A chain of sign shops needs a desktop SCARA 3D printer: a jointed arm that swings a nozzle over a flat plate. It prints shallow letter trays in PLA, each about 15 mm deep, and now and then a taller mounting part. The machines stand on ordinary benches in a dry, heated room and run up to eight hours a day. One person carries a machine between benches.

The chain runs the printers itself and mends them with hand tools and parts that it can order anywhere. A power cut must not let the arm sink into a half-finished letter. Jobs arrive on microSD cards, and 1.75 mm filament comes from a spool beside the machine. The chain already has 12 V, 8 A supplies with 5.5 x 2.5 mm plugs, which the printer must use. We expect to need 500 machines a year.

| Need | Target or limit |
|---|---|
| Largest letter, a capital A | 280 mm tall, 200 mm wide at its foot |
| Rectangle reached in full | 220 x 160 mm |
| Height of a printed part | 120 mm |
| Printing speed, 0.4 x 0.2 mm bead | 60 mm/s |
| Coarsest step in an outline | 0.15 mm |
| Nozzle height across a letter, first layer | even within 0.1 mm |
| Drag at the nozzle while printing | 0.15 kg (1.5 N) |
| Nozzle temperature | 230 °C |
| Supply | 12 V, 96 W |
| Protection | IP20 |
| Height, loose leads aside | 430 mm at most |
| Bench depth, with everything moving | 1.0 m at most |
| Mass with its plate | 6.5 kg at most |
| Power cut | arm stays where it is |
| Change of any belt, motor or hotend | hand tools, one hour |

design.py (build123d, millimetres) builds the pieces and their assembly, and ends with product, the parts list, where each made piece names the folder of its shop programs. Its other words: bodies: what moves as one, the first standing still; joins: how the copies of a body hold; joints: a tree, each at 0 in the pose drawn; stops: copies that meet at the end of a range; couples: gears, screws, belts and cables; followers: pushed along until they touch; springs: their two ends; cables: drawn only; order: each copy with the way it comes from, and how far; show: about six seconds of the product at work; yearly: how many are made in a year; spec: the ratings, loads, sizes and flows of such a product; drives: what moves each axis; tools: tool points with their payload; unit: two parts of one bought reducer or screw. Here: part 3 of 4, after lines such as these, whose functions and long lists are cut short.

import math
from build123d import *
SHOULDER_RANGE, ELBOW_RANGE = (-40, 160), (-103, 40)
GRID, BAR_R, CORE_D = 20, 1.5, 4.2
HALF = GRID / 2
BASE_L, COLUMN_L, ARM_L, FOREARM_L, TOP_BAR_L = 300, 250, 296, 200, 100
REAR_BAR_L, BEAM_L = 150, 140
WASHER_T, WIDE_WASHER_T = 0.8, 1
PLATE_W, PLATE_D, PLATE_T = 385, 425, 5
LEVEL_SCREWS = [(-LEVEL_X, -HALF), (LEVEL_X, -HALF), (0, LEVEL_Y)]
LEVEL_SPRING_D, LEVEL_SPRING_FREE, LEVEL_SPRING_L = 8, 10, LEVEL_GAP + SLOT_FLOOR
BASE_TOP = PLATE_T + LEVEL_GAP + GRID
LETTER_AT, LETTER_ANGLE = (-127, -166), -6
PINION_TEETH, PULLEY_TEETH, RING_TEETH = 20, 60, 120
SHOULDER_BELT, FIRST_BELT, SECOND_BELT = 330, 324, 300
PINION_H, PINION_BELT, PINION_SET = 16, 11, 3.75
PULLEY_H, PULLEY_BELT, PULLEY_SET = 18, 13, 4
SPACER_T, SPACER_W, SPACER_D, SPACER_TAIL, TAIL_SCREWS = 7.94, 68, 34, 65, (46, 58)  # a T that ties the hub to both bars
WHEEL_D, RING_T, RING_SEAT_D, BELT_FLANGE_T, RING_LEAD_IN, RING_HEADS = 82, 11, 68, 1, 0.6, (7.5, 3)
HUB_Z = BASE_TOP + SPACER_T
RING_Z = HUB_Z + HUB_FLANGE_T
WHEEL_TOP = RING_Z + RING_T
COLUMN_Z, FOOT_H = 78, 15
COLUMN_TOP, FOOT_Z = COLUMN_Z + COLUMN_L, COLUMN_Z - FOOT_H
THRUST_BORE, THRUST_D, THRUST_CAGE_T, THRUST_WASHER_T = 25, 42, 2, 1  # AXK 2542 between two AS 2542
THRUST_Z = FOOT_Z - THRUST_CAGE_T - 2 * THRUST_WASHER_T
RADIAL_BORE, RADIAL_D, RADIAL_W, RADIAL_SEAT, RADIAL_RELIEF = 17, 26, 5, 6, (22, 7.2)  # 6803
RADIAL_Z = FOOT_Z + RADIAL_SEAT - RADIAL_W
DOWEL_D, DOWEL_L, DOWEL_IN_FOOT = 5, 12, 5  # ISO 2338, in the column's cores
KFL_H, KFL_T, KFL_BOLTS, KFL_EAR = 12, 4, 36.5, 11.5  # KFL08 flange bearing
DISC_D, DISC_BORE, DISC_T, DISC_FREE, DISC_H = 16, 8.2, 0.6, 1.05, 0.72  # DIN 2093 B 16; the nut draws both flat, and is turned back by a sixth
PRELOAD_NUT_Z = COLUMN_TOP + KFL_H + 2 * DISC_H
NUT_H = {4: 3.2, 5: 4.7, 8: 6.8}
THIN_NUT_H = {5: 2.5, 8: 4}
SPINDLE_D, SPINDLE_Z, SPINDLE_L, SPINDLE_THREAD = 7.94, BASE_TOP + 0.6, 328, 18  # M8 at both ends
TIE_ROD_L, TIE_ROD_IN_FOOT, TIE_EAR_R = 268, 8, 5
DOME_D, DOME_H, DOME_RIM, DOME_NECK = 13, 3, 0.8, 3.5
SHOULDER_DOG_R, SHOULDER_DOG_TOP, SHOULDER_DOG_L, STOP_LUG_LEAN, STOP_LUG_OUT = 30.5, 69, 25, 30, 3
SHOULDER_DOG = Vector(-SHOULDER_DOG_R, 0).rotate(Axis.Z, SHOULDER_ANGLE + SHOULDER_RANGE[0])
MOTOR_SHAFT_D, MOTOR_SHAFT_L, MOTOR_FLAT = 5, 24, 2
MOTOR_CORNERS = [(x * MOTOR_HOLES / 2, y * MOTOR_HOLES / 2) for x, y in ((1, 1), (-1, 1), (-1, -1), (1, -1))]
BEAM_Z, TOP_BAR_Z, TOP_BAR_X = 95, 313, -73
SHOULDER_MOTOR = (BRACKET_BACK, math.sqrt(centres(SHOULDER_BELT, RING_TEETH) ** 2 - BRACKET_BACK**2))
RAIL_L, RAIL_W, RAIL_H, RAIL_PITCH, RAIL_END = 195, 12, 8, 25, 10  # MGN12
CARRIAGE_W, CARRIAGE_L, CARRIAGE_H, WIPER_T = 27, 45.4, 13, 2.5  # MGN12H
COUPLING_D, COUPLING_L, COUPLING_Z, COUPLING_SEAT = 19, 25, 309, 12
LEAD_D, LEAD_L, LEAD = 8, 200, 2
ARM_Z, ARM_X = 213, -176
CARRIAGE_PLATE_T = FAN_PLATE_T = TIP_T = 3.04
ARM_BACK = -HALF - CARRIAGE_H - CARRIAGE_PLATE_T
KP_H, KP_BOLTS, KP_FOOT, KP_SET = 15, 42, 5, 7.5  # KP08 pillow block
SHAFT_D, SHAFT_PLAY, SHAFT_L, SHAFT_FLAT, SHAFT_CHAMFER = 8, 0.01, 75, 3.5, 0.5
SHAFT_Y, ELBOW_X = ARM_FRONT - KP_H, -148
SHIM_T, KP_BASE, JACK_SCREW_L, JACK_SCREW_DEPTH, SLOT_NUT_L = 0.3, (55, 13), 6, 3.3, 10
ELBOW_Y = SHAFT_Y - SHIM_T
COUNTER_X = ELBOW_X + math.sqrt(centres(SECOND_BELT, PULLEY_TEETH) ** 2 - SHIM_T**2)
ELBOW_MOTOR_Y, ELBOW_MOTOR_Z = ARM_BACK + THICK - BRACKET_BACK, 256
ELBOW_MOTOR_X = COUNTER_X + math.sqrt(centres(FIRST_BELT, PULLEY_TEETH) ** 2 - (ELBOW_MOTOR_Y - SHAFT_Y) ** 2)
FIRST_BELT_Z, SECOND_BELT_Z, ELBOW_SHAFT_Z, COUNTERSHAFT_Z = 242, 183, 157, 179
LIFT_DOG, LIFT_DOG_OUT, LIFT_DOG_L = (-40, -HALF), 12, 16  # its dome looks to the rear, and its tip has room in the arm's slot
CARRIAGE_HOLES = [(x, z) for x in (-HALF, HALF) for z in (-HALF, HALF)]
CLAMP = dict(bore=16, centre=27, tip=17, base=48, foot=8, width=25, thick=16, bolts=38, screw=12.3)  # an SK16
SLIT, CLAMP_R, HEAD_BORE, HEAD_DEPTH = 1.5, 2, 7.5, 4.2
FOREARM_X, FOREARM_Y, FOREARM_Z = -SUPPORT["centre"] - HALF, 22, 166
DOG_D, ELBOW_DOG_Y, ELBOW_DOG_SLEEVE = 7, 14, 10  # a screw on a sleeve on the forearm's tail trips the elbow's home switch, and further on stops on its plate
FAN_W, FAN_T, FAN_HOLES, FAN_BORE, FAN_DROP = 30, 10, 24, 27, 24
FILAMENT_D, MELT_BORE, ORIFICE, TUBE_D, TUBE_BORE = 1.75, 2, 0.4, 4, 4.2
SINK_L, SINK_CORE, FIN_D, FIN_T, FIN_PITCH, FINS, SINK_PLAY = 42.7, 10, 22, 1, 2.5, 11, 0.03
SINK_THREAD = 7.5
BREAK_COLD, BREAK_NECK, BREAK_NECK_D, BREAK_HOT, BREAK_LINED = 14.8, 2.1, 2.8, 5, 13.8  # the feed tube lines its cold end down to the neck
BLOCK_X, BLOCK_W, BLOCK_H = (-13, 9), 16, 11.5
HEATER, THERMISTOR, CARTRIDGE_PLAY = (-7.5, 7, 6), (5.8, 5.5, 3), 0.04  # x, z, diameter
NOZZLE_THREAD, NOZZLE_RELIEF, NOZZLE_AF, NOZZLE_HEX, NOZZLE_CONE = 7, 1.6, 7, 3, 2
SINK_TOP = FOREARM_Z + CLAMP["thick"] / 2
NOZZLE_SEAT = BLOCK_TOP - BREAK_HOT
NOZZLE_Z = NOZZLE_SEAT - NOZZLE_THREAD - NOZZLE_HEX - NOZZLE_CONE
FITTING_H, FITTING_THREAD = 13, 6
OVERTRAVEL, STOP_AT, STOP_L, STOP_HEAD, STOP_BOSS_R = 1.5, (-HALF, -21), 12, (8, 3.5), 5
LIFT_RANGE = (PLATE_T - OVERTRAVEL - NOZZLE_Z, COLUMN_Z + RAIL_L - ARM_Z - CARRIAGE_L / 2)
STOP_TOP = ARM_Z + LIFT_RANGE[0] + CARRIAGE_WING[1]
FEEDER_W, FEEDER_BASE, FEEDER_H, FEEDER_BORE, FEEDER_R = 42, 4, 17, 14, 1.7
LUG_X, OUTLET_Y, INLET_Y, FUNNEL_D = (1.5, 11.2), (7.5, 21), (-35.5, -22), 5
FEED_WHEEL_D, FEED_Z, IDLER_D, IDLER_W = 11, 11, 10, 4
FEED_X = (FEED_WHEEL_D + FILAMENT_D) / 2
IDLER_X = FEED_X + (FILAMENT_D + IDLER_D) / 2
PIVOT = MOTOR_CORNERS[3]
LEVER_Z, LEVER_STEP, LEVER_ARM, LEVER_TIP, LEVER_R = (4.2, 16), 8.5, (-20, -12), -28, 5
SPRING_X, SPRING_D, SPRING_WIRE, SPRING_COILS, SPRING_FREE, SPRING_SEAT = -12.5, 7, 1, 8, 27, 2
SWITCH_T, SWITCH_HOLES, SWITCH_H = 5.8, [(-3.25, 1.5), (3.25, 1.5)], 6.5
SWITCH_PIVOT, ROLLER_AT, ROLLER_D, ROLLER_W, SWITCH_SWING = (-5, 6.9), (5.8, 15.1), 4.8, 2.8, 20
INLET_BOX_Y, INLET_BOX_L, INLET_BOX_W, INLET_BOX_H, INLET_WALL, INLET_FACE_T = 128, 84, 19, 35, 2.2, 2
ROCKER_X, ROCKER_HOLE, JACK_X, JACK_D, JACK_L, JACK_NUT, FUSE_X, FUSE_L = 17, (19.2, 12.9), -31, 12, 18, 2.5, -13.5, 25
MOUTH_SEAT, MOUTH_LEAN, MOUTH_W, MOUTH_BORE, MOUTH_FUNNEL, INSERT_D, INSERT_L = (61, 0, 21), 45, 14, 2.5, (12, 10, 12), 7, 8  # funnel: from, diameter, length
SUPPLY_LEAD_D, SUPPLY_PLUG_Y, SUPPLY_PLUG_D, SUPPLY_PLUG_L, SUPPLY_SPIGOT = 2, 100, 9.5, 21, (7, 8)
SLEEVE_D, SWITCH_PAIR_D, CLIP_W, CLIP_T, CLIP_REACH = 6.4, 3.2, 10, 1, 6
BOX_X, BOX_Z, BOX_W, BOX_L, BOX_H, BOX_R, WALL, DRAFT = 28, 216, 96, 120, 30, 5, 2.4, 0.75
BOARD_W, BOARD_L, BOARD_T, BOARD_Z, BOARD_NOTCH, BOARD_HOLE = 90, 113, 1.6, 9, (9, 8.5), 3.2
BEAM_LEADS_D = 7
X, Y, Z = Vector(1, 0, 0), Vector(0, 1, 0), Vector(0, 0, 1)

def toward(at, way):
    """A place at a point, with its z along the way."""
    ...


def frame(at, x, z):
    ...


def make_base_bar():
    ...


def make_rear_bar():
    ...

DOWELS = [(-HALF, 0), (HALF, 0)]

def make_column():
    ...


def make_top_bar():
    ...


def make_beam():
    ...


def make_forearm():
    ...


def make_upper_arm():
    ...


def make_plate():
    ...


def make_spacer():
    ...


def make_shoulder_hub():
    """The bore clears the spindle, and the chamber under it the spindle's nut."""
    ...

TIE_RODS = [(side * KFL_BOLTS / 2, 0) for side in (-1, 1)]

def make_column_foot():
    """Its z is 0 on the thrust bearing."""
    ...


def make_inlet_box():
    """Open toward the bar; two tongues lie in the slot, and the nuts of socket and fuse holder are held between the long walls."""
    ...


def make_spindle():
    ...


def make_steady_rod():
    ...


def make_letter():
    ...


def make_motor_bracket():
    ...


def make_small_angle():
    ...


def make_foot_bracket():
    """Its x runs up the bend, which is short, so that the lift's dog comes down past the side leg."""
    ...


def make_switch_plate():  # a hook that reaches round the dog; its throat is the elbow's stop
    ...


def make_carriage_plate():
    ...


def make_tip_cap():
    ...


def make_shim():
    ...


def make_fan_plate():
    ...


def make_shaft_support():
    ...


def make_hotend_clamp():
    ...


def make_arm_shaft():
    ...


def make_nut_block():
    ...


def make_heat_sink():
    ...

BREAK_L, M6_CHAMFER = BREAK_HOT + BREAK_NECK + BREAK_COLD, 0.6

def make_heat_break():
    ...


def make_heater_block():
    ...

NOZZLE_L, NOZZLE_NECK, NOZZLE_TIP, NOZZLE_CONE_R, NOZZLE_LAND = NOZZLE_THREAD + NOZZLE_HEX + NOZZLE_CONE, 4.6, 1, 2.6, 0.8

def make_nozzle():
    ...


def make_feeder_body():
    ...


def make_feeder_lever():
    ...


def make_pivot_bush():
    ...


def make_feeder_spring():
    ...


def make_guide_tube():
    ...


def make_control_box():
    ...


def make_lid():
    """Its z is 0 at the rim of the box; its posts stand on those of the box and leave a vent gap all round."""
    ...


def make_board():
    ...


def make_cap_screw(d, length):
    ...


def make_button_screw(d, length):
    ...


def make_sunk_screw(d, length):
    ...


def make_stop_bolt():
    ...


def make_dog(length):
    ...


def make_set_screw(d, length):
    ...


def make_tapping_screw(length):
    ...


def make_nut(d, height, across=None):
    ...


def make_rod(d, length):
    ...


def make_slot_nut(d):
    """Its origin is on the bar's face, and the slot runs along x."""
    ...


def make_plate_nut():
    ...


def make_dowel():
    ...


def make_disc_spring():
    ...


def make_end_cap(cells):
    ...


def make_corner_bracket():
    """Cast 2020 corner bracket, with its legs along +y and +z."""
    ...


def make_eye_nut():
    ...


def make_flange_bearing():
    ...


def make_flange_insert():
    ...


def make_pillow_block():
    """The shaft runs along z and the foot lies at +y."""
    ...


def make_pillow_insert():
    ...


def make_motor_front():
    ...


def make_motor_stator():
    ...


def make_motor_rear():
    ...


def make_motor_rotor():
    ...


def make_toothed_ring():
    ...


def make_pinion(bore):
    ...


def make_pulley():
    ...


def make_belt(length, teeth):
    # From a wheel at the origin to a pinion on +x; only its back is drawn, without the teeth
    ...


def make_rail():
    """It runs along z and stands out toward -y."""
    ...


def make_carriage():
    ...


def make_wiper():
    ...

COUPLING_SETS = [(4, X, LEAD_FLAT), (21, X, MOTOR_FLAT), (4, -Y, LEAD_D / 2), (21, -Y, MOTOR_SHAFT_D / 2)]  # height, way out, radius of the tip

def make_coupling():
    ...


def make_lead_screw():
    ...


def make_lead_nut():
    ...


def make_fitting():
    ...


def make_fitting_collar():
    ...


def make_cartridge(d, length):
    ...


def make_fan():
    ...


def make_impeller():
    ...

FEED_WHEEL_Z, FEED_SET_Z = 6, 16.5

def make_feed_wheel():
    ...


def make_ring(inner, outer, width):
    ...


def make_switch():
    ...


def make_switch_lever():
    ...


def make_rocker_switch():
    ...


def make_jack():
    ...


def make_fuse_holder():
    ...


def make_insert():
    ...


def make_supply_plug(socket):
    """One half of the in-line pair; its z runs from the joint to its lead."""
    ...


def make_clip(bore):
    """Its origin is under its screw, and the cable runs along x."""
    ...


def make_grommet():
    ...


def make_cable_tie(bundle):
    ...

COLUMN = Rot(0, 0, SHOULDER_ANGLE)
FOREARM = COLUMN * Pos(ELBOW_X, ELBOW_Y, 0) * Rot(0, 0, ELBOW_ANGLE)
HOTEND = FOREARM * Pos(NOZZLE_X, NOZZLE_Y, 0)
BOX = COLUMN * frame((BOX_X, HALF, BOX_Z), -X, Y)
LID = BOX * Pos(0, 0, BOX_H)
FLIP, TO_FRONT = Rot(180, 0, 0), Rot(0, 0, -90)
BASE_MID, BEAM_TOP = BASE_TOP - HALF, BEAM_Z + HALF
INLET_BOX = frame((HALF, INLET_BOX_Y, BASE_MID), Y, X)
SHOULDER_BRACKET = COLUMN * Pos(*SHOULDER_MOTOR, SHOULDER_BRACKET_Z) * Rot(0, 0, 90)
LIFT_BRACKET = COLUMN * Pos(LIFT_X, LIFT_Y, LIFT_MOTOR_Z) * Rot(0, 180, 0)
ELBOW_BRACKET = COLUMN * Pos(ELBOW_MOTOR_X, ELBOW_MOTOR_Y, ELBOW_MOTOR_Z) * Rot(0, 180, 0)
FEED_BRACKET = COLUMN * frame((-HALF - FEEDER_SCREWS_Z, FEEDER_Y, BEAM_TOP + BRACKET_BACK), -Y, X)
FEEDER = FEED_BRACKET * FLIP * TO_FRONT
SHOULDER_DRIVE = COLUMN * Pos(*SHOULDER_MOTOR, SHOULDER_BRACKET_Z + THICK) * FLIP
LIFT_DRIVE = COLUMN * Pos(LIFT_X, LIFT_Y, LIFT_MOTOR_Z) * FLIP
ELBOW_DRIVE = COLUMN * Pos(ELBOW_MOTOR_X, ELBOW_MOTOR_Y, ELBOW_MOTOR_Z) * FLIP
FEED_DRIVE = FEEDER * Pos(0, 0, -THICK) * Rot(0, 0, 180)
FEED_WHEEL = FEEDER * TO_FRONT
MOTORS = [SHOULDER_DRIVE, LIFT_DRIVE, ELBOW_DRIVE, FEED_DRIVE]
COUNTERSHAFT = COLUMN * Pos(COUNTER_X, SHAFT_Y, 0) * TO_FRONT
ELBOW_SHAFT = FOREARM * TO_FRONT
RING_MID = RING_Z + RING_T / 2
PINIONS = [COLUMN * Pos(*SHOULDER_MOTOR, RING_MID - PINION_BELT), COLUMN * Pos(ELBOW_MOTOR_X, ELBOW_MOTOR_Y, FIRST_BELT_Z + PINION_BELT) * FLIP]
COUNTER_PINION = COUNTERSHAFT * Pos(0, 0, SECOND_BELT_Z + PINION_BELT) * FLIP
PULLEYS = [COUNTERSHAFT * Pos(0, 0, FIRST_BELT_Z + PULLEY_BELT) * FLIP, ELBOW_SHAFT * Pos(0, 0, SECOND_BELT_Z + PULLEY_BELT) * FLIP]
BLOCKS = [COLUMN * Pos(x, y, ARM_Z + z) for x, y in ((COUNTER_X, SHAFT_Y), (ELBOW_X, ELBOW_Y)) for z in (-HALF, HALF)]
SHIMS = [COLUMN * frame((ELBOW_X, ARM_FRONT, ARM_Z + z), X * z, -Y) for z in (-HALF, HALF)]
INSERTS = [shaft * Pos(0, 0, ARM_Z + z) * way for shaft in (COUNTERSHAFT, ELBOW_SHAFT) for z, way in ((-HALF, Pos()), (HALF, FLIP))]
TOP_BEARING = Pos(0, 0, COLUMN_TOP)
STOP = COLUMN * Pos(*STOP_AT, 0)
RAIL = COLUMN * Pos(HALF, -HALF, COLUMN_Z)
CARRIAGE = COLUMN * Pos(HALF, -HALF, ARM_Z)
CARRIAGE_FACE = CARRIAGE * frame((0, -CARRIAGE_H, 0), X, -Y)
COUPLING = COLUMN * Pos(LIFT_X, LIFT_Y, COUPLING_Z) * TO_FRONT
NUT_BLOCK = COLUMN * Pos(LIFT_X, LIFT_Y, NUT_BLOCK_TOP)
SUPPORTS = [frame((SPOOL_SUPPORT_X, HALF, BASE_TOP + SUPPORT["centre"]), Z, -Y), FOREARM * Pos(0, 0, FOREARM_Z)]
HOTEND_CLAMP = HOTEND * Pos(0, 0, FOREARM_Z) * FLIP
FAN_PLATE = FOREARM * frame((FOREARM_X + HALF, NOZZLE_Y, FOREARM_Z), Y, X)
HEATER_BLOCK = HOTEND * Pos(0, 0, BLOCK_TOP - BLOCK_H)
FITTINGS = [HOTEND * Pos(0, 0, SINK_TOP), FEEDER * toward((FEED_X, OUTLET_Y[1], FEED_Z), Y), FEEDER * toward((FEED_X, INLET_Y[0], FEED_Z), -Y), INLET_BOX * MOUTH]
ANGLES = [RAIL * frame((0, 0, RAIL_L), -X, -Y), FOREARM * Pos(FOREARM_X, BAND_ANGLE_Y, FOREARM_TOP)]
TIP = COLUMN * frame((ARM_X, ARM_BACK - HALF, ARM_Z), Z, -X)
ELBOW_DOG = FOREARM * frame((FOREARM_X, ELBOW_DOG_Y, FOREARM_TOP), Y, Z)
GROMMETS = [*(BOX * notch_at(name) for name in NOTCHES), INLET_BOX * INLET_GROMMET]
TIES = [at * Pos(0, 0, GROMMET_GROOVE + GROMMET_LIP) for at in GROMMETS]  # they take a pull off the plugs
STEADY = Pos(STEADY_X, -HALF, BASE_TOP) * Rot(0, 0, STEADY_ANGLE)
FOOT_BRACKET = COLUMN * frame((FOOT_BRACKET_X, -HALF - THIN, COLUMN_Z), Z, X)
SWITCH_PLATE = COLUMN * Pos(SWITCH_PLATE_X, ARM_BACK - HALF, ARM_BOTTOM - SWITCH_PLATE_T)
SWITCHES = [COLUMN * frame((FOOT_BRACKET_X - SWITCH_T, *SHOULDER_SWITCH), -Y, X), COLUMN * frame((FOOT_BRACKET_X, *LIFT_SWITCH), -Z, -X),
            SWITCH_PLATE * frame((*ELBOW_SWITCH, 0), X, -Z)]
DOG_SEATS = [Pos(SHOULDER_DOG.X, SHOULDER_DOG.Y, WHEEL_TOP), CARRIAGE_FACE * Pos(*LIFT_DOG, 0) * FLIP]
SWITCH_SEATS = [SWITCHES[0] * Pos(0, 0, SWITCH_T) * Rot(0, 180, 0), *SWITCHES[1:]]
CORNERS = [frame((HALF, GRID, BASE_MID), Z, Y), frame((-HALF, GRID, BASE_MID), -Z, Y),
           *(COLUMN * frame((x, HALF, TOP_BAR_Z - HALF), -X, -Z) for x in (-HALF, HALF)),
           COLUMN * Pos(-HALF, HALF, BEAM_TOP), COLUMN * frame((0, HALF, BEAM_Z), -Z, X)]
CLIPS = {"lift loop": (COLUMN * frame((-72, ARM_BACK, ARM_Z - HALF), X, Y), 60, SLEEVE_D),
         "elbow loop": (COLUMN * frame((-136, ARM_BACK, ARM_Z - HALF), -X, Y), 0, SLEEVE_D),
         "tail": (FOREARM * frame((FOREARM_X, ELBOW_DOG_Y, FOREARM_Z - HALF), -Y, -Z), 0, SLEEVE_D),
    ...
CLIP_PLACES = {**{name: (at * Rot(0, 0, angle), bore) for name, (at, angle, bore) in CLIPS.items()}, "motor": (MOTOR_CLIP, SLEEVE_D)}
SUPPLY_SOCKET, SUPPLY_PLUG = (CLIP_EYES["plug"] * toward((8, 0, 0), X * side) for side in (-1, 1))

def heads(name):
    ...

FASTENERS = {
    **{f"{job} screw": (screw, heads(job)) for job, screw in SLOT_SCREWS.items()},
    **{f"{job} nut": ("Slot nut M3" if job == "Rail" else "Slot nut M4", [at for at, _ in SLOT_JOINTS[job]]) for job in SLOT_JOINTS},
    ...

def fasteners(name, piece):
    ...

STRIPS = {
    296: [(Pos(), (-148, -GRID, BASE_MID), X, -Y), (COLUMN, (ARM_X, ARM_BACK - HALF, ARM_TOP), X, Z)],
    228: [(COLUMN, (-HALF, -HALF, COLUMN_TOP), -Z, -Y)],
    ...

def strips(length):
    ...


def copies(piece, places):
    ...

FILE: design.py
if __name__ == "__main__":
    shoulder_run = math.degrees(math.atan2(SHOULDER_MOTOR[1], SHOULDER_MOTOR[0]))
    first_run = math.degrees(math.atan2(ELBOW_MOTOR_Y - SHAFT_Y, ELBOW_MOTOR_X - COUNTER_X))
    second_run = math.degrees(math.atan2(SHIM_T, COUNTER_X - ELBOW_X))
    assembly = Compound(children=[
        Pos() * make_plate(),  # Plate-1
        *copies(make_plate_nut(), [Pos(x, y, 0) for x, y in LEVEL_SCREWS]),  # Plate nut
        *copies(make_ring(4.2, LEVEL_SPRING_D, LEVEL_SPRING_L), [Pos(x, y, PLATE_T) for x, y in LEVEL_SCREWS]),  # Level spring
        Pos(*LETTER_AT, PLATE_T) * Rot(0, 0, LETTER_ANGLE) * make_letter(),  # Letter-1
        frame((-BASE_L / 2, 0, BASE_MID), Y, X) * make_base_bar(),  # Base bar-1
        frame((0, GRID, BASE_MID), X, Y) * make_rear_bar(),  # Rear bar-1
        STEADY * make_steady_rod(),  # Steady rod-1
        Pos(0, 0, BASE_TOP) * make_spacer(),  # Spacer-1
        Pos(0, 0, HUB_Z) * make_shoulder_hub(),  # Shoulder hub-1
        Pos(0, 0, RING_Z) * make_toothed_ring(),  # Toothed ring-1
        *copies(make_ring(RING_SEAT_D, WHEEL_D, BELT_FLANGE_T), [Pos(0, 0, z) for z in (WHEEL_TOP - BELT_FLANGE_T, RING_Z)]),  # Belt flange
        DOG_SEATS[0] * Pos(0, 0, SHOULDER_DOG_TOP - WHEEL_TOP - DOME_H) * make_dog(SHOULDER_DOG_L),  # Shoulder dog-1
        DOG_SEATS[1] * Pos(0, 0, LIFT_DOG_OUT - DOME_H) * make_dog(LIFT_DOG_L),  # Lift dog-1
        *copies(make_nut(5, THIN_NUT_H[5]), DOG_SEATS),  # Dog nut
        *copies(make_ring(THRUST_BORE + 0.1, THRUST_D, THRUST_WASHER_T), [Pos(0, 0, z) for z in (THRUST_Z, FOOT_Z - THRUST_WASHER_T)]),  # Thrust washer
        Pos(0, 0, THRUST_Z + THRUST_WASHER_T) * make_ring(THRUST_BORE + 0.1, THRUST_D - 0.4, THRUST_CAGE_T),  # Thrust cage-1
        Pos(0, 0, RADIAL_Z) * make_ring(RADIAL_BORE, 19.9, RADIAL_W),  # Radial inner ring-1
        Pos(0, 0, RADIAL_Z) * make_ring(20.4, RADIAL_D, RADIAL_W),  # Radial outer ring-1
        COLUMN * Pos(0, 0, FOOT_Z) * make_column_foot(),  # Column foot-1
        *copies(make_dowel(), [COLUMN * Pos(x, y, COLUMN_Z - DOWEL_IN_FOOT) for x, y in DOWELS]),  # Dowel
        STOP * Pos(0, 0, STOP_TOP - STOP_HEAD[1]) * make_stop_bolt(),  # Stop bolt-1
        STOP * Pos(0, 0, COLUMN_Z) * make_nut(5, THIN_NUT_H[5]),  # Stop nut-1
        Pos(0, 0, SPINDLE_Z) * make_spindle(),  # Spindle-1
        *copies(make_disc_spring(), [TOP_BEARING * Pos(0, 0, KFL_H), Pos(0, 0, PRELOAD_NUT_Z) * FLIP]),  # Disc spring
        Pos(0, 0, PRELOAD_NUT_Z) * make_nut(8, THIN_NUT_H[8]),  # Preload nut-1
        Pos(0, 0, PRELOAD_NUT_Z + THIN_NUT_H[8]) * Rot(0, 0, 80) * make_eye_nut(),  # Eye nut-1
        COLUMN * Pos(0, 0, COLUMN_Z) * make_column(),  # Column-1
        COLUMN * TOP_BEARING * make_flange_bearing(),  # Flange bearing-1
        TOP_BEARING * make_flange_insert(),  # Flange insert-1

        *copies(make_rod(5, TIE_ROD_L), [COLUMN * Pos(x, y, COLUMN_Z - TIE_ROD_IN_FOOT + TIE_ROD_L) for x, y in TIE_RODS]),  # Tie rod
        COLUMN * frame((TOP_BAR_X, GRID, TOP_BAR_Z), Y, X) * make_top_bar(),  # Top bar-1
        COLUMN * frame((-HALF, HALF, BEAM_Z), X, Y) * make_beam(),  # Beam-1
        *copies(make_corner_bracket(), CORNERS),  # Corner bracket
        RAIL * make_rail(),  # Rail-1
        CARRIAGE * make_carriage(),  # Carriage-1
        *copies(make_wiper(), [CARRIAGE * Pos(0, 0, z) for z in (-CARRIAGE_L / 2, CARRIAGE_L / 2 - WIPER_T)]),  # Wiper
        *copies(make_small_angle(), ANGLES),  # Small angle
        *copies(make_motor_bracket(), [SHOULDER_BRACKET, LIFT_BRACKET, ELBOW_BRACKET, FEED_BRACKET]),  # Motor bracket
        *copies(make_motor_front(), MOTORS),  # Motor front
        *copies(make_motor_stator(), MOTORS),  # Motor stator
        *copies(make_motor_rear(), MOTORS),  # Motor rear
        *copies(make_motor_rotor(), [SHOULDER_DRIVE, LIFT_DRIVE * Rot(0, 0, 90), ELBOW_DRIVE, FEED_DRIVE * Rot(0, 0, 90)]),  # Motor rotor
        *copies(make_pinion(MOTOR_SHAFT_D), PINIONS),  # Motor pinion
        COLUMN * Pos(0, 0, RING_MID) * Rot(0, 0, shoulder_run) * make_belt(SHOULDER_BELT, RING_TEETH),  # Shoulder belt-1
        COUPLING * make_coupling(),  # Coupling-1
        COUPLING * Pos(0, 0, COUPLING_SEAT) * make_lead_screw(),  # Lead screw-1
        NUT_BLOCK * make_lead_nut(),  # Lead nut-1
        NUT_BLOCK * make_nut_block(),  # Nut block-1
        CARRIAGE_FACE * make_carriage_plate(),  # Carriage plate-1
        COLUMN * frame((ARM_X, ARM_BACK - HALF, ARM_Z), Z, X) * make_upper_arm(),  # Upper arm-1
        *copies(make_shim(), SHIMS),  # Shim
        *copies(make_pillow_block(), BLOCKS),  # Pillow block
        *copies(make_pillow_insert(), INSERTS),  # Pillow insert
        *copies(make_arm_shaft(), [COUNTERSHAFT * Pos(0, 0, COUNTERSHAFT_Z), ELBOW_SHAFT * Pos(0, 0, ELBOW_SHAFT_Z)]),  # Arm shaft
        *copies(make_pulley(), PULLEYS),  # Pulley
        COUNTER_PINION * make_pinion(SHAFT_D),  # Counter pinion-1
        COLUMN * Pos(COUNTER_X, SHAFT_Y, FIRST_BELT_Z) * Rot(0, 0, first_run) * make_belt(FIRST_BELT, PULLEY_TEETH),  # First belt-1
        COLUMN * Pos(ELBOW_X, ELBOW_Y, SECOND_BELT_Z) * Rot(0, 0, second_run) * make_belt(SECOND_BELT, PULLEY_TEETH),  # Second belt-1
        *copies(make_shaft_support(), SUPPORTS),  # Shaft support
        FOREARM * frame((FOREARM_X, FOREARM_Y, FOREARM_Z), X, -Y) * make_forearm(),  # Forearm-1
        ELBOW_DOG * make_ring(4.3, 12, WIDE_WASHER_T),  # Wide washer-1
        ELBOW_DOG * Pos(0, 0, WIDE_WASHER_T) * make_ring(4.3, DOG_D, ELBOW_DOG_SLEEVE),  # Elbow dog sleeve-1
        FAN_PLATE * make_fan_plate(),  # Fan plate-1
        FAN_PLATE * Pos(0, -FAN_DROP, FAN_PLATE_T) * make_fan(),  # Fan-1
        FAN_PLATE * Pos(0, -FAN_DROP, FAN_PLATE_T) * make_impeller(),  # Impeller-1
        HOTEND_CLAMP * make_hotend_clamp(),  # Hotend clamp-1
        HOTEND * Pos(0, 0, SINK_TOP) * make_heat_sink(),  # Heat sink-1
        HOTEND * Pos(0, 0, NOZZLE_SEAT) * make_heat_break(),  # Heat break-1
        HEATER_BLOCK * make_heater_block(),  # Heater block-1
        HOTEND * Pos(0, 0, NOZZLE_Z) * make_nozzle(),  # Nozzle-1
        HEATER_BLOCK * toward((HEATER[0], -BLOCK_W / 2 - 1, HEATER[1]), Y) * make_cartridge(HEATER[2], 20),  # Heater-1
        HEATER_BLOCK * toward((THERMISTOR[0], 1 - BLOCK_W / 2, THERMISTOR[1]), Y) * make_cartridge(THERMISTOR[2], 15),  # Thermistor-1
        *copies(make_fitting(), FITTINGS),  # Fitting
        *copies(make_fitting_collar(), FITTINGS),  # Fitting collar
        FEEDER * make_feeder_body(),  # Feeder body-1
        FEED_WHEEL * make_feed_wheel(),  # Feed wheel-1
        FEEDER * make_feeder_lever(),  # Feeder lever-1
        FEEDER * Pos(*PIVOT, FEEDER_BASE) * make_pivot_bush(),  # Pivot bush-1
        FEEDER * Pos(IDLER_X, 0, FEED_Z - IDLER_W / 2) * make_ring(3, 5.2, IDLER_W),  # Idler inner ring-1
        FEEDER * Pos(IDLER_X, 0, FEED_Z - IDLER_W / 2) * make_ring(5.7, IDLER_D, IDLER_W),  # Idler outer ring-1
        FEEDER * toward((SPRING_X, LEVER_ARM[1] - SPRING_SEAT, FEED_Z), Y) * make_feeder_spring(),  # Feeder spring-1
        FEEDER * toward((FEED_X, 20, FEED_Z), Y) * make_rod(FILAMENT_D, 68),  # Filament-1
        FEEDER * Pos(FEED_X, INLET_Y[1], FEED_Z) * make_guide_tube(),  # Guide tube-1
        FOOT_BRACKET * make_foot_bracket(),  # Foot bracket-1
        SWITCH_PLATE * make_switch_plate(),  # Switch plate-1
        *copies(make_switch(), SWITCHES),  # Home switch
        *copies(make_switch_lever(), SWITCHES),  # Switch lever
        BOX * make_control_box(),  # Control box-1
        *copies(make_grommet(), GROMMETS),  # Grommet
        *copies(make_cable_tie(SLEEVE_D), TIES[:3] + TIES[4:]),  # Loom tie
        TIES[3] * make_cable_tie(BEAM_LEADS_D),  # Motor lead tie-1
        *copies(make_clip(SLEEVE_D), [at for at, bore in CLIP_PLACES.values() if bore == SLEEVE_D]),  # Loom clip
        CLIP_PLACES["plug"][0] * make_clip(SUPPLY_PLUG_D),  # Plug clip-1
        CLIP_PLACES["switches"][0] * make_clip(SWITCH_PAIR_D),  # Lead clip-1
        SUPPLY_SOCKET * make_supply_plug(socket=True),  # Supply socket-1
        SUPPLY_PLUG * make_supply_plug(socket=False),  # Supply plug-1
        BOX * Pos(0, 0, BOARD_Z) * make_board(),  # Board-1
        LID * make_lid(),  # Lid-1
        INLET_BOX * make_inlet_box(),  # Inlet box-1
        INLET_BOX * Pos(ROCKER_X, 0, INLET_BOX_H) * make_rocker_switch(),  # Power switch-1
        INLET_BOX * Pos(JACK_X, 0, INLET_BOX_H) * make_jack(),  # Power socket-1
        INLET_BOX * Pos(JACK_X, 0, INLET_BOX_H - INLET_FACE_T - JACK_NUT) * make_nut(JACK_D, JACK_NUT, 14),  # Socket nut-1
        INLET_BOX * Pos(FUSE_X, 0, INLET_BOX_H) * make_fuse_holder(),  # Fuse holder-1
        INLET_BOX * Pos(FUSE_X, 0, INLET_BOX_H - INLET_FACE_T - JACK_NUT) * make_nut(JACK_D, JACK_NUT, 14),  # Fuse nut-1
        FITTINGS[3] * make_insert(),  # Mouth insert-1
        *copies(make_end_cap(2), [frame((side * BASE_L / 2, 0, BASE_MID), Y, X * side) for side in (-1, 1)]
                + [COLUMN * frame((ARM_X + ARM_L, ARM_BACK - HALF, ARM_Z), Z, X)]),  # Wide cap
        TIP * make_tip_cap(),  # Tip cap-1
        TIP * Pos(-HALF, 0, TIP_T) * make_nut(5, THIN_NUT_H[5]),  # Hook nut-1
        *copies(make_end_cap(1), [frame((0, GRID + REAR_BAR_L, BASE_MID), X, Y), COLUMN * frame((-HALF, HALF + BEAM_L, BEAM_Z), X, Y)]
                + [COLUMN * frame((x, GRID, TOP_BAR_Z), Y, way) for x, way in ((TOP_BAR_X, -X), (TOP_BAR_X + TOP_BAR_L, X))]
                + [FOREARM * frame((FOREARM_X, y, FOREARM_Z), X, way) for y, way in ((FOREARM_Y, Y), (FOREARM_Y - FOREARM_L, -Y))]),  # Square cap
        *strips(296),  # Strip 296
        *strips(228),  # Strip 228
        *strips(130),  # Strip 130
        *strips(116),  # Strip 116
        *strips(100),  # Strip 100
        *strips(82),  # Strip 82
        *strips(72),  # Strip 72
        *strips(52),  # Strip 52
        *strips(35),  # Strip 35
        *strips(21),  # Strip 21
        *fasteners("Slot nut M3", make_slot_nut(3)),  # Slot nut M3
        *fasteners("Slot nut M4", make_slot_nut(4)),  # Slot nut M4
        *fasteners("Button screw M3x6", make_button_screw(3, 6)),  # Button screw M3x6
        *fasteners("Button screw M3x14", make_button_screw(3, 14)),  # Button screw M3x14
        *fasteners("Button screw M4x8", make_button_screw(4, 8)),  # Button screw M4x8
        *fasteners("Button screw M4x10", make_button_screw(4, 10)),  # Button screw M4x10
        *fasteners("Button screw M4x14", make_button_screw(4, 14)),  # Button screw M4x14
        *fasteners("Button screw M4x16", make_button_screw(4, 16)),  # Button screw M4x16
        *fasteners("Button screw M4x20", make_button_screw(4, 20)),  # Button screw M4x20
        *fasteners("Button screw M4x40", make_button_screw(4, 40)),  # Button screw M4x40
        *fasteners("Button screw M5x10", make_button_screw(5, 10)),  # Button screw M5x10
        *fasteners("Button screw M5x16", make_button_screw(5, 16)),  # Button screw M5x16
        *fasteners("Cap screw M2x8", make_cap_screw(2, 8)),  # Cap screw M2x8
        *fasteners("Cap screw M3x8", make_cap_screw(3, 8)),  # Cap screw M3x8
        *fasteners("Cap screw M3x20", make_cap_screw(3, 20)),  # Cap screw M3x20
        *fasteners("Cap screw M3x25", make_cap_screw(3, 25)),  # Cap screw M3x25
        *fasteners("Cap screw M4x12", make_cap_screw(4, 12)),  # Cap screw M4x12
        *fasteners("Cap screw M4x16", make_cap_screw(4, 16)),  # Cap screw M4x16
        *fasteners("Cap screw M4x20", make_cap_screw(4, 20)),  # Cap screw M4x20
        *fasteners("Cap screw M4x25", make_cap_screw(4, 25)),  # Cap screw M4x25
        *fasteners("Sunk screw M3x10", make_sunk_screw(3, 10)),  # Sunk screw M3x10
        *fasteners("Set screw M3x3", make_set_screw(3, 3)),  # Set screw M3x3
        *fasteners("Set screw M3x4", make_set_screw(3, 4)),  # Set screw M3x4
        *fasteners("Set screw M3x6", make_set_screw(3, 6)),  # Set screw M3x6
        *fasteners("Set screw M4x5", make_set_screw(4, 5)),  # Set screw M4x5
        *fasteners("Set screw M4x10", make_set_screw(4, 10)),  # Set screw M4x10
        *fasteners("Tapping screw", make_tapping_screw(9.5)),  # Tapping screw
        *fasteners("Washer M4", make_ring(4.3, 9, WASHER_T)),  # Washer M4
        *fasteners("Nut M4", make_nut(4, NUT_H[4])),  # Nut M4
        *fasteners("Nut M5", make_nut(5, NUT_H[5])),  # Nut M5
        *fasteners("Nut M8", make_nut(8, NUT_H[8])),  # Nut M8
    ])


# ======== The product

def named(name, *numbers):
    """Names of copies; fasteners are asked for by their job, and are numbered through by size."""
    before = 0
    if name in FASTENERS:
        jobs = list(FASTENERS)
        before = sum(len(FASTENERS[job][1]) for job in jobs[: jobs.index(name)] if FASTENERS[job][0] == FASTENERS[name][0])
        name = FASTENERS[name][0]
    return [f"{name}-{before + n}" for n in numbers]


def one(name, number=1):
    return named(name, number)[0]


def span(name, first, last):
    return named(name, *range(first, last + 1))


def motor(n):
    return [f"Motor {part}-{n}" for part in ("front", "stator", "rear")]


def point(link, *at):
    return [round(v, 3) for v in (link * Pos(*at)).position]


def way(link, along):
    return [round(v, 5) for v in (link * Pos(along)).position - link.position]


def tapped(d, pitch, start, end, male=False):
    return {"male": male, "d": d, "pitch": pitch, "from": list(start), "to": list(end)}


def made(folder, material, finish, **more):
    return {"folder": folder, "material": material, "finish": finish, **more}


def bought(name, finish, material, grams, **more):
    return {"bought": name, "finish": finish, "material": material, "grams": grams, **more}


BAR_ALLOY, ALLOY, BLACK, BRIGHT, BLUE, BEIGE = "aluminium 6063-T6", "aluminium 6061-T6", "#1b1c1e anodised", "aluminium", "#1f8fd0 plastic", "#cfcbb8 plastic"
SOCKET, SWITCH = "DC socket DC-099, 5.5 x 2.5, 10 A, with its nut", "micro switch D2F-01L2, roller lever, 30 V 0.1 A"
STEPPER = "NEMA 17 stepper motor 42 x 40, 1.8 deg, 0.4 N m, 1.5 A"
V6 = "V6 hotend for 1.75 filament: heat sink, PTFE-lined heat break, block for cartridges 6 and 3, nozzle 0.4"
WHEEL = "timing pulley GT2, 120 teeth, flanged, bore 42, with four counterbored holes and one tapped M5"
FUSE, IN_LINE = "panel fuse holder 5 x 20, 10 A, with its nut and a fuse of 8 A", "in-line plug and socket, 2 poles, keyed, 10 A, moulded on their leads"
THRUST = "needle thrust bearing AXK 2542 with two washers AS 2542"
STANDARDS = {"Button screw": "ISO7380", "Cap screw": "ISO4762", "Sunk screw": "ISO10642", "Set screw": "ISO4026", "Nut": "ISO4032", "Washer": "ISO7089"}

PIECES = {
    "Plate": made("plate", "phenolic laminate", "black plastic"),
    **{name: made(name.lower().replace(" ", "_"), BAR_ALLOY, BLACK) for name in ("Base bar", "Rear bar", "Column", "Top bar", "Beam", "Upper arm", "Forearm")},
    **{f"Strip {length}": made(f"strip_{length}", "PVC", BLUE, flexible=True) for length in STRIPS if length > 21},
    "Strip 21": bought("slot cover strip, 20 series, offcut 21 long", BLUE, "PVC", 0.2, flexible=True),  # a scrap of the same strip, snipped to fit
    "Steady rod": made("steady_rod", "stainless steel 304", "stainless steel"),
    "Spacer": made("spacer", "mild steel S235", "black paint", threads=[tapped(8, 1.25, (0, 0, 0), (0, 0, SPACER_T))]),
    "Shoulder hub": made("shoulder_hub", ALLOY, BRIGHT),
    "Column foot": made("column_foot", ALLOY, BLACK),
    "Spindle": made("spindle", "alloy steel 42CrMo4", "blackened steel", threads=[tapped(8, 1.25, (0, 0, 0), (0, 0, SPINDLE_THREAD), True), tapped(8, 1.25, (0, 0, SPINDLE_L), (0, 0, SPINDLE_L - SPINDLE_THREAD), True)]),
    "Motor bracket": made("motor_bracket", "steel DC01", "black paint"),
    "Small angle": made("small_angle", "stainless steel 304", "stainless steel"),
    "Foot bracket": made("foot_bracket", "steel DC01", "black paint"),
    "Switch plate": made("switch_plate", "aluminium 5052-H32", BLACK),
    "Tip cap": made("tip_cap", "aluminium 5052-H32", BLACK),
    "Shim": made("shim", "stainless steel 304", "stainless steel"),
    "Fan plate": made("fan_plate", "aluminium 5052-H32", BLACK),
    "Carriage plate": made("carriage_plate", "aluminium 5052-H32", BRIGHT),
    "Nut block": made("nut_block", ALLOY, BRIGHT),
    "Arm shaft": made("arm_shaft", "stainless steel 303", "stainless steel"),
    "Shaft support": made("shaft_support", ALLOY, BRIGHT),
    "Feeder body": made("feeder_body", ALLOY, BRIGHT),
    "Feeder lever": made("feeder_lever", ALLOY, BRIGHT),
    "Pivot bush": made("pivot_bush", "brass C360", "brass"),
    "Feeder spring": made("feeder_spring", "spring steel", "steel"),
    "Control box": made("control_box", "ABS", BEIGE),
    "Lid": made("lid", "ABS", BEIGE),
    "Inlet box": made("inlet_box", "PETG", "black plastic"),
    "Board": made("board", "FR4", "green plastic"),
    **{name: {"bought": name.replace(kind, standard), "finish": "blackened steel" if kind == "Set screw" or name.endswith(("M4x25", "M3x8")) else "stainless steel"}
       for name, _ in FASTENERS.values() for kind, standard in STANDARDS.items() if name.startswith(kind)},
    "Tapping screw": {"bought": "TAPPING 2.9x9.5"},
    **{f"Slot nut M{d}": bought(f"slot nut M{d} with sprung ball, 20 series", "zinc steel", "steel", 2, threads=[tapped(d, pitch, (0, 0, -0.6), (0, 0, -5))]) for d, pitch in ((3, 0.5), (4, 0.7))},
    "Preload nut": {"bought": "ISO4035 M8"},
    "Hook nut": {"bought": "ISO4035 M5"},
    "Stop nut": {"bought": "ISO4035 M5", "finish": "blackened steel"},
    "Stop bolt": {"bought": f"ISO4017 M5x{STOP_L}", "finish": "blackened steel"},
    "Dowel": {"bought": f"ISO2338 {DOWEL_D}x{DOWEL_L}"},
    **{name: bought(f"cup head square neck bolt DIN 603 M5x{length}", "blackened steel", "steel", grams, threads=[tapped(5, 0.8, (0, 0, -DOME_NECK), (0, 0, -length), True)])
       for name, length, grams in (("Shoulder dog", SHOULDER_DOG_L, 5.5), ("Lift dog", LIFT_DOG_L, 4.4))},
    "Dog nut": {"bought": "ISO4035 M5", "finish": "blackened steel"},
    "Elbow dog sleeve": bought(f"spacer sleeve 4.3 x {DOG_D} x {ELBOW_DOG_SLEEVE}", "stainless steel", "stainless steel", 1.9),
    "Plate nut": bought("flanged knurled press-in insert M4 x 5", "brass", "brass", 0.8, threads=[tapped(4, 0.7, (0, 0, PLATE_T), (0, 0, 0))]),
    "Level spring": bought(f"die spring {LEVEL_SPRING_D} x 4, heavy, 86 N/mm, free length {LEVEL_SPRING_FREE}", "blackened steel", "spring steel", 1.5),
    "Disc spring": bought(f"disc spring DIN 2093 B {DISC_D}, free height {DISC_FREE}", "blackened steel", "spring steel", 0.7),
    "Thrust washer": bought(THRUST, "steel", "bearing steel", 7),
    "Thrust cage": bought(THRUST, "steel", "bearing steel", 7),
    "Radial inner ring": {"bought": "BEARING 6803"},
    "Radial outer ring": {"bought": "BEARING 6803"},
    "Toothed ring": bought(WHEEL, BRIGHT, "aluminium", 84, threads=[tapped(5, 0.8, SHOULDER_DOG + Z * RING_T, SHOULDER_DOG)]),
    "Belt flange": bought(WHEEL, BRIGHT, "aluminium", 4.5),
    "Hotend clamp": bought("shaft support SK16", BRIGHT, "aluminium", 42, threads=[tapped(4, 0.7, (CLAMP["screw"], SLIT / 2, 0), (CLAMP["screw"], CLAMP["width"] / 2, 0))]),
    "Heat sink": bought(V6, BRIGHT, "aluminium", 18, threads=[tapped(6, 1, (0, 0, 0), (0, 0, -SINK_THREAD)), tapped(7, 1, (0, 0, -SINK_L), (0, 0, BREAK_COLD - SINK_L))]),
    "Heat break": bought(V6, "stainless steel", "stainless steel", 4, threads=[tapped(6, 1, (0, 0, 0), (0, 0, BREAK_HOT), True), tapped(7, 1, (0, 0, BREAK_L), (0, 0, BREAK_L - BREAK_COLD), True)]),
    "Heater block": bought(V6, BRIGHT, "aluminium", 8, threads=[tapped(6, 1, (0, 0, 0), (0, 0, BLOCK_H)), *(tapped(3, 0.5, (x, 0, 0), (x, 0, z - d / 2)) for x, z, d in (HEATER, THERMISTOR))]),
    "Nozzle": bought(V6, "brass", "brass", 3, threads=[tapped(6, 1, (0, 0, NOZZLE_L), (0, 0, NOZZLE_L - NOZZLE_THREAD + NOZZLE_RELIEF), True)]),
    "Guide tube": bought("PTFE tube 4 x 2", "white plastic", "PTFE", 0.6, flexible=True),
    "Wide washer": bought("washer ISO 7093 M4, 12 x 1", "stainless steel", "stainless steel", 0.8),
    "Tie rod": {"bought": f"ROD M5x{TIE_ROD_L}"},
    "Idler inner ring": {"bought": "BEARING 623"},
    "Idler outer ring": {"bought": "BEARING 623"},
    "Power switch": {"bought": "SWITCH rocker"},
    "Power socket": bought(SOCKET, "chrome", "brass", 7, threads=[tapped(JACK_D, 1, (0, 0, 0), (0, 0, -12), True)]),
    "Socket nut": bought(SOCKET, "chrome", "brass", 1.2, threads=[tapped(JACK_D, 1, (0, 0, 0), (0, 0, JACK_NUT))]),
    "Grommet": bought("grommet, bore 8, for a hole of 11", "black rubber", "rubber", 0.5),
    "Fuse holder": bought(FUSE, "black plastic", "PBT", 5, threads=[tapped(JACK_D, 1, (0, 0, 0), (0, 0, -12), True)]),
    "Fuse nut": bought(FUSE, "black plastic", "PBT", 0.3, threads=[tapped(JACK_D, 1, (0, 0, 0), (0, 0, JACK_NUT))]),
    "Supply socket": bought(IN_LINE, "black plastic", "PVC", 3),
    "Supply plug": bought(IN_LINE, "black plastic", "PVC", 3),
    "Mouth insert": {"bought": f"INSERT M6x{INSERT_L}"},
    **{f"{name} clip": bought(f"P-clip for a cable of {bore}, hole M4", "black plastic", "PA6", 0.6) for name, bore in (("Loom", SLEEVE_D), ("Plug", SUPPLY_PLUG_D), ("Lead", SWITCH_PAIR_D))},
    **{f"{name} tie": bought("cable tie 2.5 x 100", "black plastic", "PA6", 0.1) for name in ("Motor lead", "Loom")},
    "Letter": bought("printed sample, a channel letter", "white plastic", "PLA", 55, prop=True),
    "Wide cap": bought("end cap 20 x 40", "black plastic", "PP", 2),
    "Square cap": bought("end cap 20 x 20", "black plastic", "PP", 1),
    "Corner bracket": bought("corner bracket 2020", BRIGHT, "aluminium", 6),
    "Eye nut": bought("eye nut M8, ring 28 x 16", "stainless steel", "stainless steel", 38, threads=[tapped(8, 1.25, (0, 0, 0), (0, 0, 11))]),
    "Flange bearing": bought("flange bearing KFL08", "#9a9a94 paint", "zinc", 26),
    "Flange insert": bought("flange bearing KFL08", "steel", "steel", 6),
    "Pillow block": bought("pillow block bearing KP08", "#85857f paint", "zinc", 34),
    "Pillow insert": bought("pillow block bearing KP08", "steel", "steel", 7, threads=[tapped(3, 0.5, (6, 0, KP_SET), (4, 0, KP_SET))]),
    "Motor front": bought(STEPPER, BRIGHT, "aluminium", 42, threads=[tapped(3, 0.5, (x, y, 0), (x, y, -5)) for x, y in MOTOR_CORNERS]),
    "Motor stator": bought(STEPPER, "black paint", "steel", 145),
    "Motor rear": bought(STEPPER, BRIGHT, "aluminium", 40),
    "Motor rotor": bought(STEPPER, "steel", "steel", 53),
    "Motor pinion": bought("timing pulley GT2, 20 teeth, bore 5", BRIGHT, "aluminium", 6, threads=[tapped(3, 0.5, (8, 0, PINION_SET), (2.5, 0, PINION_SET))]),
    "Counter pinion": bought("timing pulley GT2, 20 teeth, bore 8", BRIGHT, "aluminium", 5, threads=[tapped(3, 0.5, (8, 0, PINION_SET), (4, 0, PINION_SET))]),
    "Pulley": bought("timing pulley GT2, 60 teeth, bore 8", BRIGHT, "aluminium", 40, threads=[tapped(4, 0.7, (14, 0, PULLEY_SET), (4, 0, PULLEY_SET))]),
    **{name: bought(f"timing belt {length}-2GT-6", "black rubber", "rubber", 3) for name, length in (("Shoulder belt", SHOULDER_BELT), ("First belt", FIRST_BELT), ("Second belt", SECOND_BELT))},
    "Rail": bought(f"linear guide rail MGN12 x {RAIL_L}", "steel", "steel", 127),
    "Carriage": bought("linear guide carriage MGN12H", "steel", "steel", 52, threads=[tapped(3, 0.5, (x, -CARRIAGE_H, z), (x, 4 - CARRIAGE_H, z)) for x, z in CARRIAGE_HOLES]),
    "Wiper": bought("linear guide carriage MGN12H", "#c0281e plastic", "acetal", 1),
    "Coupling": bought("beam coupling 19 x 25, bores 5 and 8", BRIGHT, "aluminium", 15, threads=[tapped(4, 0.7, Z * z + out * (COUPLING_D / 2), Z * z + out * r) for z, out, r in COUPLING_SETS]),
    "Lead screw": bought(f"lead screw Tr8 x {LEAD} x {LEAD_L}, notched, with flange nut", "blackened steel", "steel", 62),
    "Lead nut": bought(f"lead screw Tr8 x {LEAD} x {LEAD_L}, notched, with flange nut", "brass", "brass", 12),
    "Fitting": bought("push fitting PC4-M6", "brass", "brass", 5, threads=[tapped(6, 1, (0, 0, 0), (0, 0, -FITTING_THREAD), True)]),
    "Fitting collar": bought("push fitting PC4-M6", "#3050c8 plastic", "acetal", 0.3),
    "Heater": bought("cartridge heater 6 x 20, 12 V 40 W", "stainless steel", "stainless steel", 4),
    "Thermistor": bought("thermistor cartridge 3 x 15, NTC 100 k", "stainless steel", "stainless steel", 1),
    "Fan": bought("fan 30 x 30 x 10, 12 V 1 W", "black plastic", "PBT", 5),
    "Impeller": bought("fan 30 x 30 x 10, 12 V 1 W", "#22343c plastic", "PBT", 3),
    "Feed wheel": bought("filament drive wheel 11 x 13.5, 26 teeth, bore 5", "brass", "brass", 8, threads=[tapped(3, 0.5, (FEED_WHEEL_D / 2, 0, FEED_SET_Z), (2.5, 0, FEED_SET_Z))]),
    "Filament": bought("PLA filament 1.75", "white plastic", "PLA", 0.2),
    "Home switch": bought(SWITCH, "black plastic", "PBT", 0.6),
    "Switch lever": bought(SWITCH, "stainless steel", "stainless steel", 0.2),
}


def fixed(joint, *numbers):
    return [copy for part in ("screw", "nut", "washer") if f"{joint} {part}" in FASTENERS for copy in named(f"{joint} {part}", *numbers)]


HOMED = {"shoulder": ("column", "Shoulder dog-1"), "lift": ("column", "Lift dog-1"), "elbow": ("arm", "Elbow dog sleeve-1")}  # what carries the switch, what trips it

BODIES = {
    "base": ["Plate-1", "Base bar-1"],

    "column": ["Column-1", "Top bar-1", "Beam-1", "Rail-1", "Small angle-1", "Shoulder belt-1", "Foot bracket-1", *named("Home switch", 1, 2),
               "Column foot-1", "Radial outer ring-1", "Thrust washer-2", "Thrust cage-1", *named("Dowel", 1, 2), "Stop bolt-1", "Stop nut-1",
               "Feeder body-1", "Pivot bush-1", one("Pivot screw"), "Feeder spring-1", *named("Fitting", 2, 3), *named("Fitting collar", 2, 3), "Guide tube-1",
               "Control box-1", "Board-1", "Lid-1", "Strip 228-1", "Strip 100-1", "Strip 52-3", "Loom clip-5", "Plug clip-1", "Lead clip-1", "Supply socket-1", "Supply plug-1",
               "Flange bearing-1", *named("Tie rod", 1, 2), *named("Tie nut", 1, 2), *span("Corner bracket", 3, 6), *named("Motor bracket", 1, 2, 4),
               *motor(1), *motor(2), *motor(4), *span("Motor screw", 1, 8), *span("Feeder screw", 1, 3), *span("Switch screw", 1, 4),
               *span("Grommet", 1, 5), "Motor lead tie-1", *span("Loom tie", 1, 4),
               *span("Board screw", 1, 4), *span("Lid screw", 1, 4), *span("Square cap", 2, 4), *named("Strip 35", 1, 2),
               *fixed("Corner", *range(5, 13)), *fixed("Rail", *range(1, 9)), *fixed("Bracket", 1, 2, 3, 4, 7, 8), *fixed("Angle", 1),
               *fixed("Foot bracket", 1), *fixed("Box", 1, 2, 3, 4), *fixed("Clip", 5, 6, 7)],
    "arm": ["Upper arm-1", "Carriage-1", "Carriage plate-1", "Nut block-1", "Lead nut-1", "Motor bracket-3", "First belt-1", "Second belt-1",
            "Switch plate-1", "Strip 296-2", *named("Wiper", 1, 2), *span("Carriage screw", 1, 4), *span("Lead nut screw", 1, 3), *span("Pillow block", 1, 4),
            *motor(3), *span("Motor screw", 9, 12), "Home switch-3", *named("Switch screw", 5, 6), "Lift dog-1", "Dog nut-2",
            *named("Shim", 1, 2), *named("Jack screw", 1, 2), *named("Loom clip", 1, 2, 6), *fixed("Clip", 1, 2), *fixed("Motor clip", 1),
            "Wide cap-3", "Tip cap-1", "Hook nut-1", one("Hook screw"), one("Tip screw"), *named("Strip 130", 1, 2), *named("Strip 52", 1, 2),
            *fixed("Bracket", 5, 6), *fixed("Switch mount", 1, 2), *fixed("Pillow", *range(1, 9)), *fixed("Block", 1, 2)],
    "forearm": ["Forearm-1", "Arm shaft-2", "Pulley-2", one("Pulley set screw", 2), "Shaft support-2", one("Support clamp screw", 2), one("Support set screw"),
                "Small angle-2", "Wide washer-1", "Fan plate-1", "Fan-1", "Hotend clamp-1", one("Hotend clamp screw"), "Heat sink-1",
                "Heat break-1", "Heater block-1", "Nozzle-1", "Heater-1", "Thermistor-1", "Fitting-1", "Fitting collar-1", *named("Strip 82", 2, 3),
                *named("Pillow insert", 3, 4), *named("Insert set screw", 3, 4), "Elbow dog sleeve-1", *span("Fan screw", 1, 4),
                *named("Cartridge set screw", 1, 2), *named("Square cap", 5, 6), "Strip 100-2", *named("Loom clip", 3, 4), *fixed("Clip", 3, 4),
                *fixed("Elbow dog", 1), *fixed("Support", 3, 4), *fixed("Angle", 2), *fixed("Hotend", 1, 2)],
    "countershaft": ["Arm shaft-1", "Pulley-1", one("Pulley set screw"), "Counter pinion-1", one("Pinion set screw", 3), *named("Pillow insert", 1, 2), *named("Insert set screw", 1, 2)],
    "shoulder rotor": ["Motor rotor-1", "Motor pinion-1", one("Pinion set screw")],
    "lift rotor": ["Motor rotor-2", "Coupling-1", "Lead screw-1", *span("Coupling set screw", 1, 4)],
    "elbow rotor": ["Motor rotor-3", "Motor pinion-2", one("Pinion set screw", 2)],
    "feed rotor": ["Motor rotor-4", "Feed wheel-1", one("Feed set screw")],
    "feeder lever": ["Feeder lever-1", "Idler inner ring-1", one("Idler screw")],
    "idler": ["Idler outer ring-1"],
    "filament": ["Filament-1"],
    "impeller": ["Impeller-1"],
    **{f"{axis} switch": [f"Switch lever-{n}"] for n, axis in enumerate(HOMED, 1)},
}


def joint(name, kind, on, moves, link, at=(0, 0, 0), axis=Z, **more):
    return {"name": name, "type": kind, "on": on, "moves": moves, "at": point(link, *at), "axis": way(link, axis), **more}


# The controller keeps shoulder and elbow within their ranges; each of the three axes has its home switch and a solid stop at the lower end.
JOINTS = [
    joint("shoulder", "hinge", "base", "column", Pos(), (0, 0, FOOT_Z), range=SHOULDER_RANGE),
    joint("lift", "slide", "column", "arm", CARRIAGE, range=LIFT_RANGE),
    joint("elbow", "hinge", "arm", "forearm", FOREARM, (0, 0, ARM_Z), range=ELBOW_RANGE),
    joint("feed", "slide", "column", "filament", FEEDER, (FEED_X, 0, FEED_Z), Y, range=(0, 80), comes_out=True),  # the filament is endless and also retracts; one length of it is drawn
    joint("shoulder rotor", "hinge", "column", "shoulder rotor", SHOULDER_DRIVE, axis=-Z),
    joint("lift rotor", "hinge", "column", "lift rotor", LIFT_DRIVE, axis=-Z),
    joint("countershaft", "hinge", "arm", "countershaft", COUNTERSHAFT, (0, 0, ARM_Z)),
    joint("elbow rotor", "hinge", "arm", "elbow rotor", ELBOW_DRIVE, axis=-Z),
    joint("feed rotor", "hinge", "column", "feed rotor", FEEDER),
    joint("feeder lever", "hinge", "column", "feeder lever", FEEDER, (*PIVOT, FEED_Z), -Z, range=(0, 5)),
    joint("idler", "hinge", "feeder lever", "idler", FEEDER, (IDLER_X, 0, FEED_Z)),
    joint("impeller", "hinge", "forearm", "impeller", FAN_PLATE, (0, -FAN_DROP, FAN_PLATE_T + FAN_T / 2)),
    # A spring inside each switch lifts its lever against what trips it.
    *(joint(f"{axis} switch", "hinge", body, f"{axis} switch", at, (*SWITCH_PIVOT, SWITCH_T / 2), -Z, range=(0, SWITCH_SWING)) for (axis, (body, _)), at in zip(HOMED.items(), SWITCHES)),
]


def put(copies, link=Pos(), along=Z, travel=30):
    return {"put": [copies] if isinstance(copies, str) else copies, "from": way(link, along), "travel": travel}


def screwed(joint, *numbers, travel=12):
    return put(named(f"{joint} screw", *numbers), heads(joint)[numbers[0] - 1], Z, travel)


def washed(joint, *numbers):
    return [put(named(f"{joint} washer", *numbers), heads(joint)[numbers[0] - 1], Z, 12), screwed(joint, *numbers)]


def group(name, *steps):
    return {"group": name, "steps": list(steps)}


def first(copy):
    return {"put": [copy]}


def stepper(n):
    return motor(n) + [f"Motor rotor-{n}"]


def home_switch(n):
    return [put([f"Home switch-{n}", f"Switch lever-{n}"], SWITCH_SEATS[n - 1], Z, 8), put(named("Switch screw", 2 * n - 1, 2 * n), SWITCH_SEATS[n - 1], Z, 9)]


def dog(n, name):
    return [group(name, first(f"{name}-1"), put(f"Dog nut-{n}", DOG_SEATS[n - 1], -Z)), put(f"@{name}", DOG_SEATS[n - 1])]


def clipped(copy, name):
    return [put(copy, CLIPS[name][0], Z, 12), *washed("Clip", list(CLIPS).index(name) + 1)]


def wound(belt):
    # The belts are endless: each is laid slack round its wheels before these are shut in, and tensioned by sliding a motor or two pillow blocks
    return {"put": [belt], "in_place": "wound"}


# The board goes in tilted, with the edge that carries the card first.
HOOKED_IN = {"put": ["Board-1"], "turn": {"at": point(BOX, -BOARD_W / 2, 0, BOARD_Z + BOARD_T), "axis": way(BOX, -Y), "angle": 20}, "path": [way(BOX, X * 6), way(BOX, Z * BOX_H)]}
STRIP_STEPS = {f"Strip {length}-{n}": put(f"Strip {length}-{n}", link, out, 4) for length, places in STRIPS.items() for n, (link, _, _, out) in enumerate(places, 1)}


def snapped(*copies):
    return [STRIP_STEPS[f"Strip {copy}"] for copy in copies]


ORDER = [
    group("frame", first("Base bar-1"),
          put([*span("Hub nut", 1, 4), one("Steady nut"), *named("Support nut", 1, 2), *named("Corner nut", 1, 3)], along=X, travel=BASE_L + 10),
          put("Rear bar-1", along=Y), put([*named("Tail nut", 1, 2), one("Inlet nut"), one("Steady nut", 2), *named("Corner nut", 2, 4)], along=Y, travel=REAR_BAR_L + 10),
          put(named("Corner bracket", 1, 2)), screwed("Corner", 1, 3), screwed("Corner", 2), screwed("Corner", 4),
          *snapped("296-1", "116-2", "82-1", "72-1", "130-3"),
          put("Wide cap-1", along=-X, travel=8), put("Wide cap-2", along=X, travel=8), put("Square cap-1", along=Y, travel=8)),
    group("plate", first("Plate-1"), put(span("Plate nut", 1, 3), along=-Z, travel=8)),
    first("@plate"), put(span("Level spring", 1, 3)), put("@frame"), put(span("Level screw", 1, 3)),
    put("Shaft support-1"), screwed("Support", 1, 2), put(one("Support clamp screw"), SUPPORTS[0], -Y, 18),
    put("Steady rod-1"), *washed("Steady", 1, 2),
    group("inlet", first("Inlet box-1"), put("Mouth insert-1", FITTINGS[3], Z, 10), put(["Fitting-4", "Fitting collar-4"], FITTINGS[3]),
          put(["Socket nut-1", "Fuse nut-1"], INLET_BOX, -Z, 40), put(["Power socket-1", "Fuse holder-1", "Power switch-1"], INLET_BOX),
          put("Grommet-6", INLET_BOX, X, 8), {"put": ["Loom tie-5"], "in_place": "tied"}),
    put("@inlet", INLET_BOX), screwed("Inlet", 1, travel=42), put("Spacer-1"), *washed("Tail", 1, 2),
    group("spindle", first("Spindle-1"), put(one("Spindle nut"), along=-Z)), put("@spindle"),
    put("Shoulder hub-1", travel=SPINDLE_L), put(["Toothed ring-1", *named("Belt flange", 1, 2)], travel=SPINDLE_L), screwed("Hub", 1, 2, 3, 4, travel=32),
    *dog(1, "Shoulder dog"), put([*named("Thrust washer", 1, 2), "Thrust cage-1"], travel=SPINDLE_L),
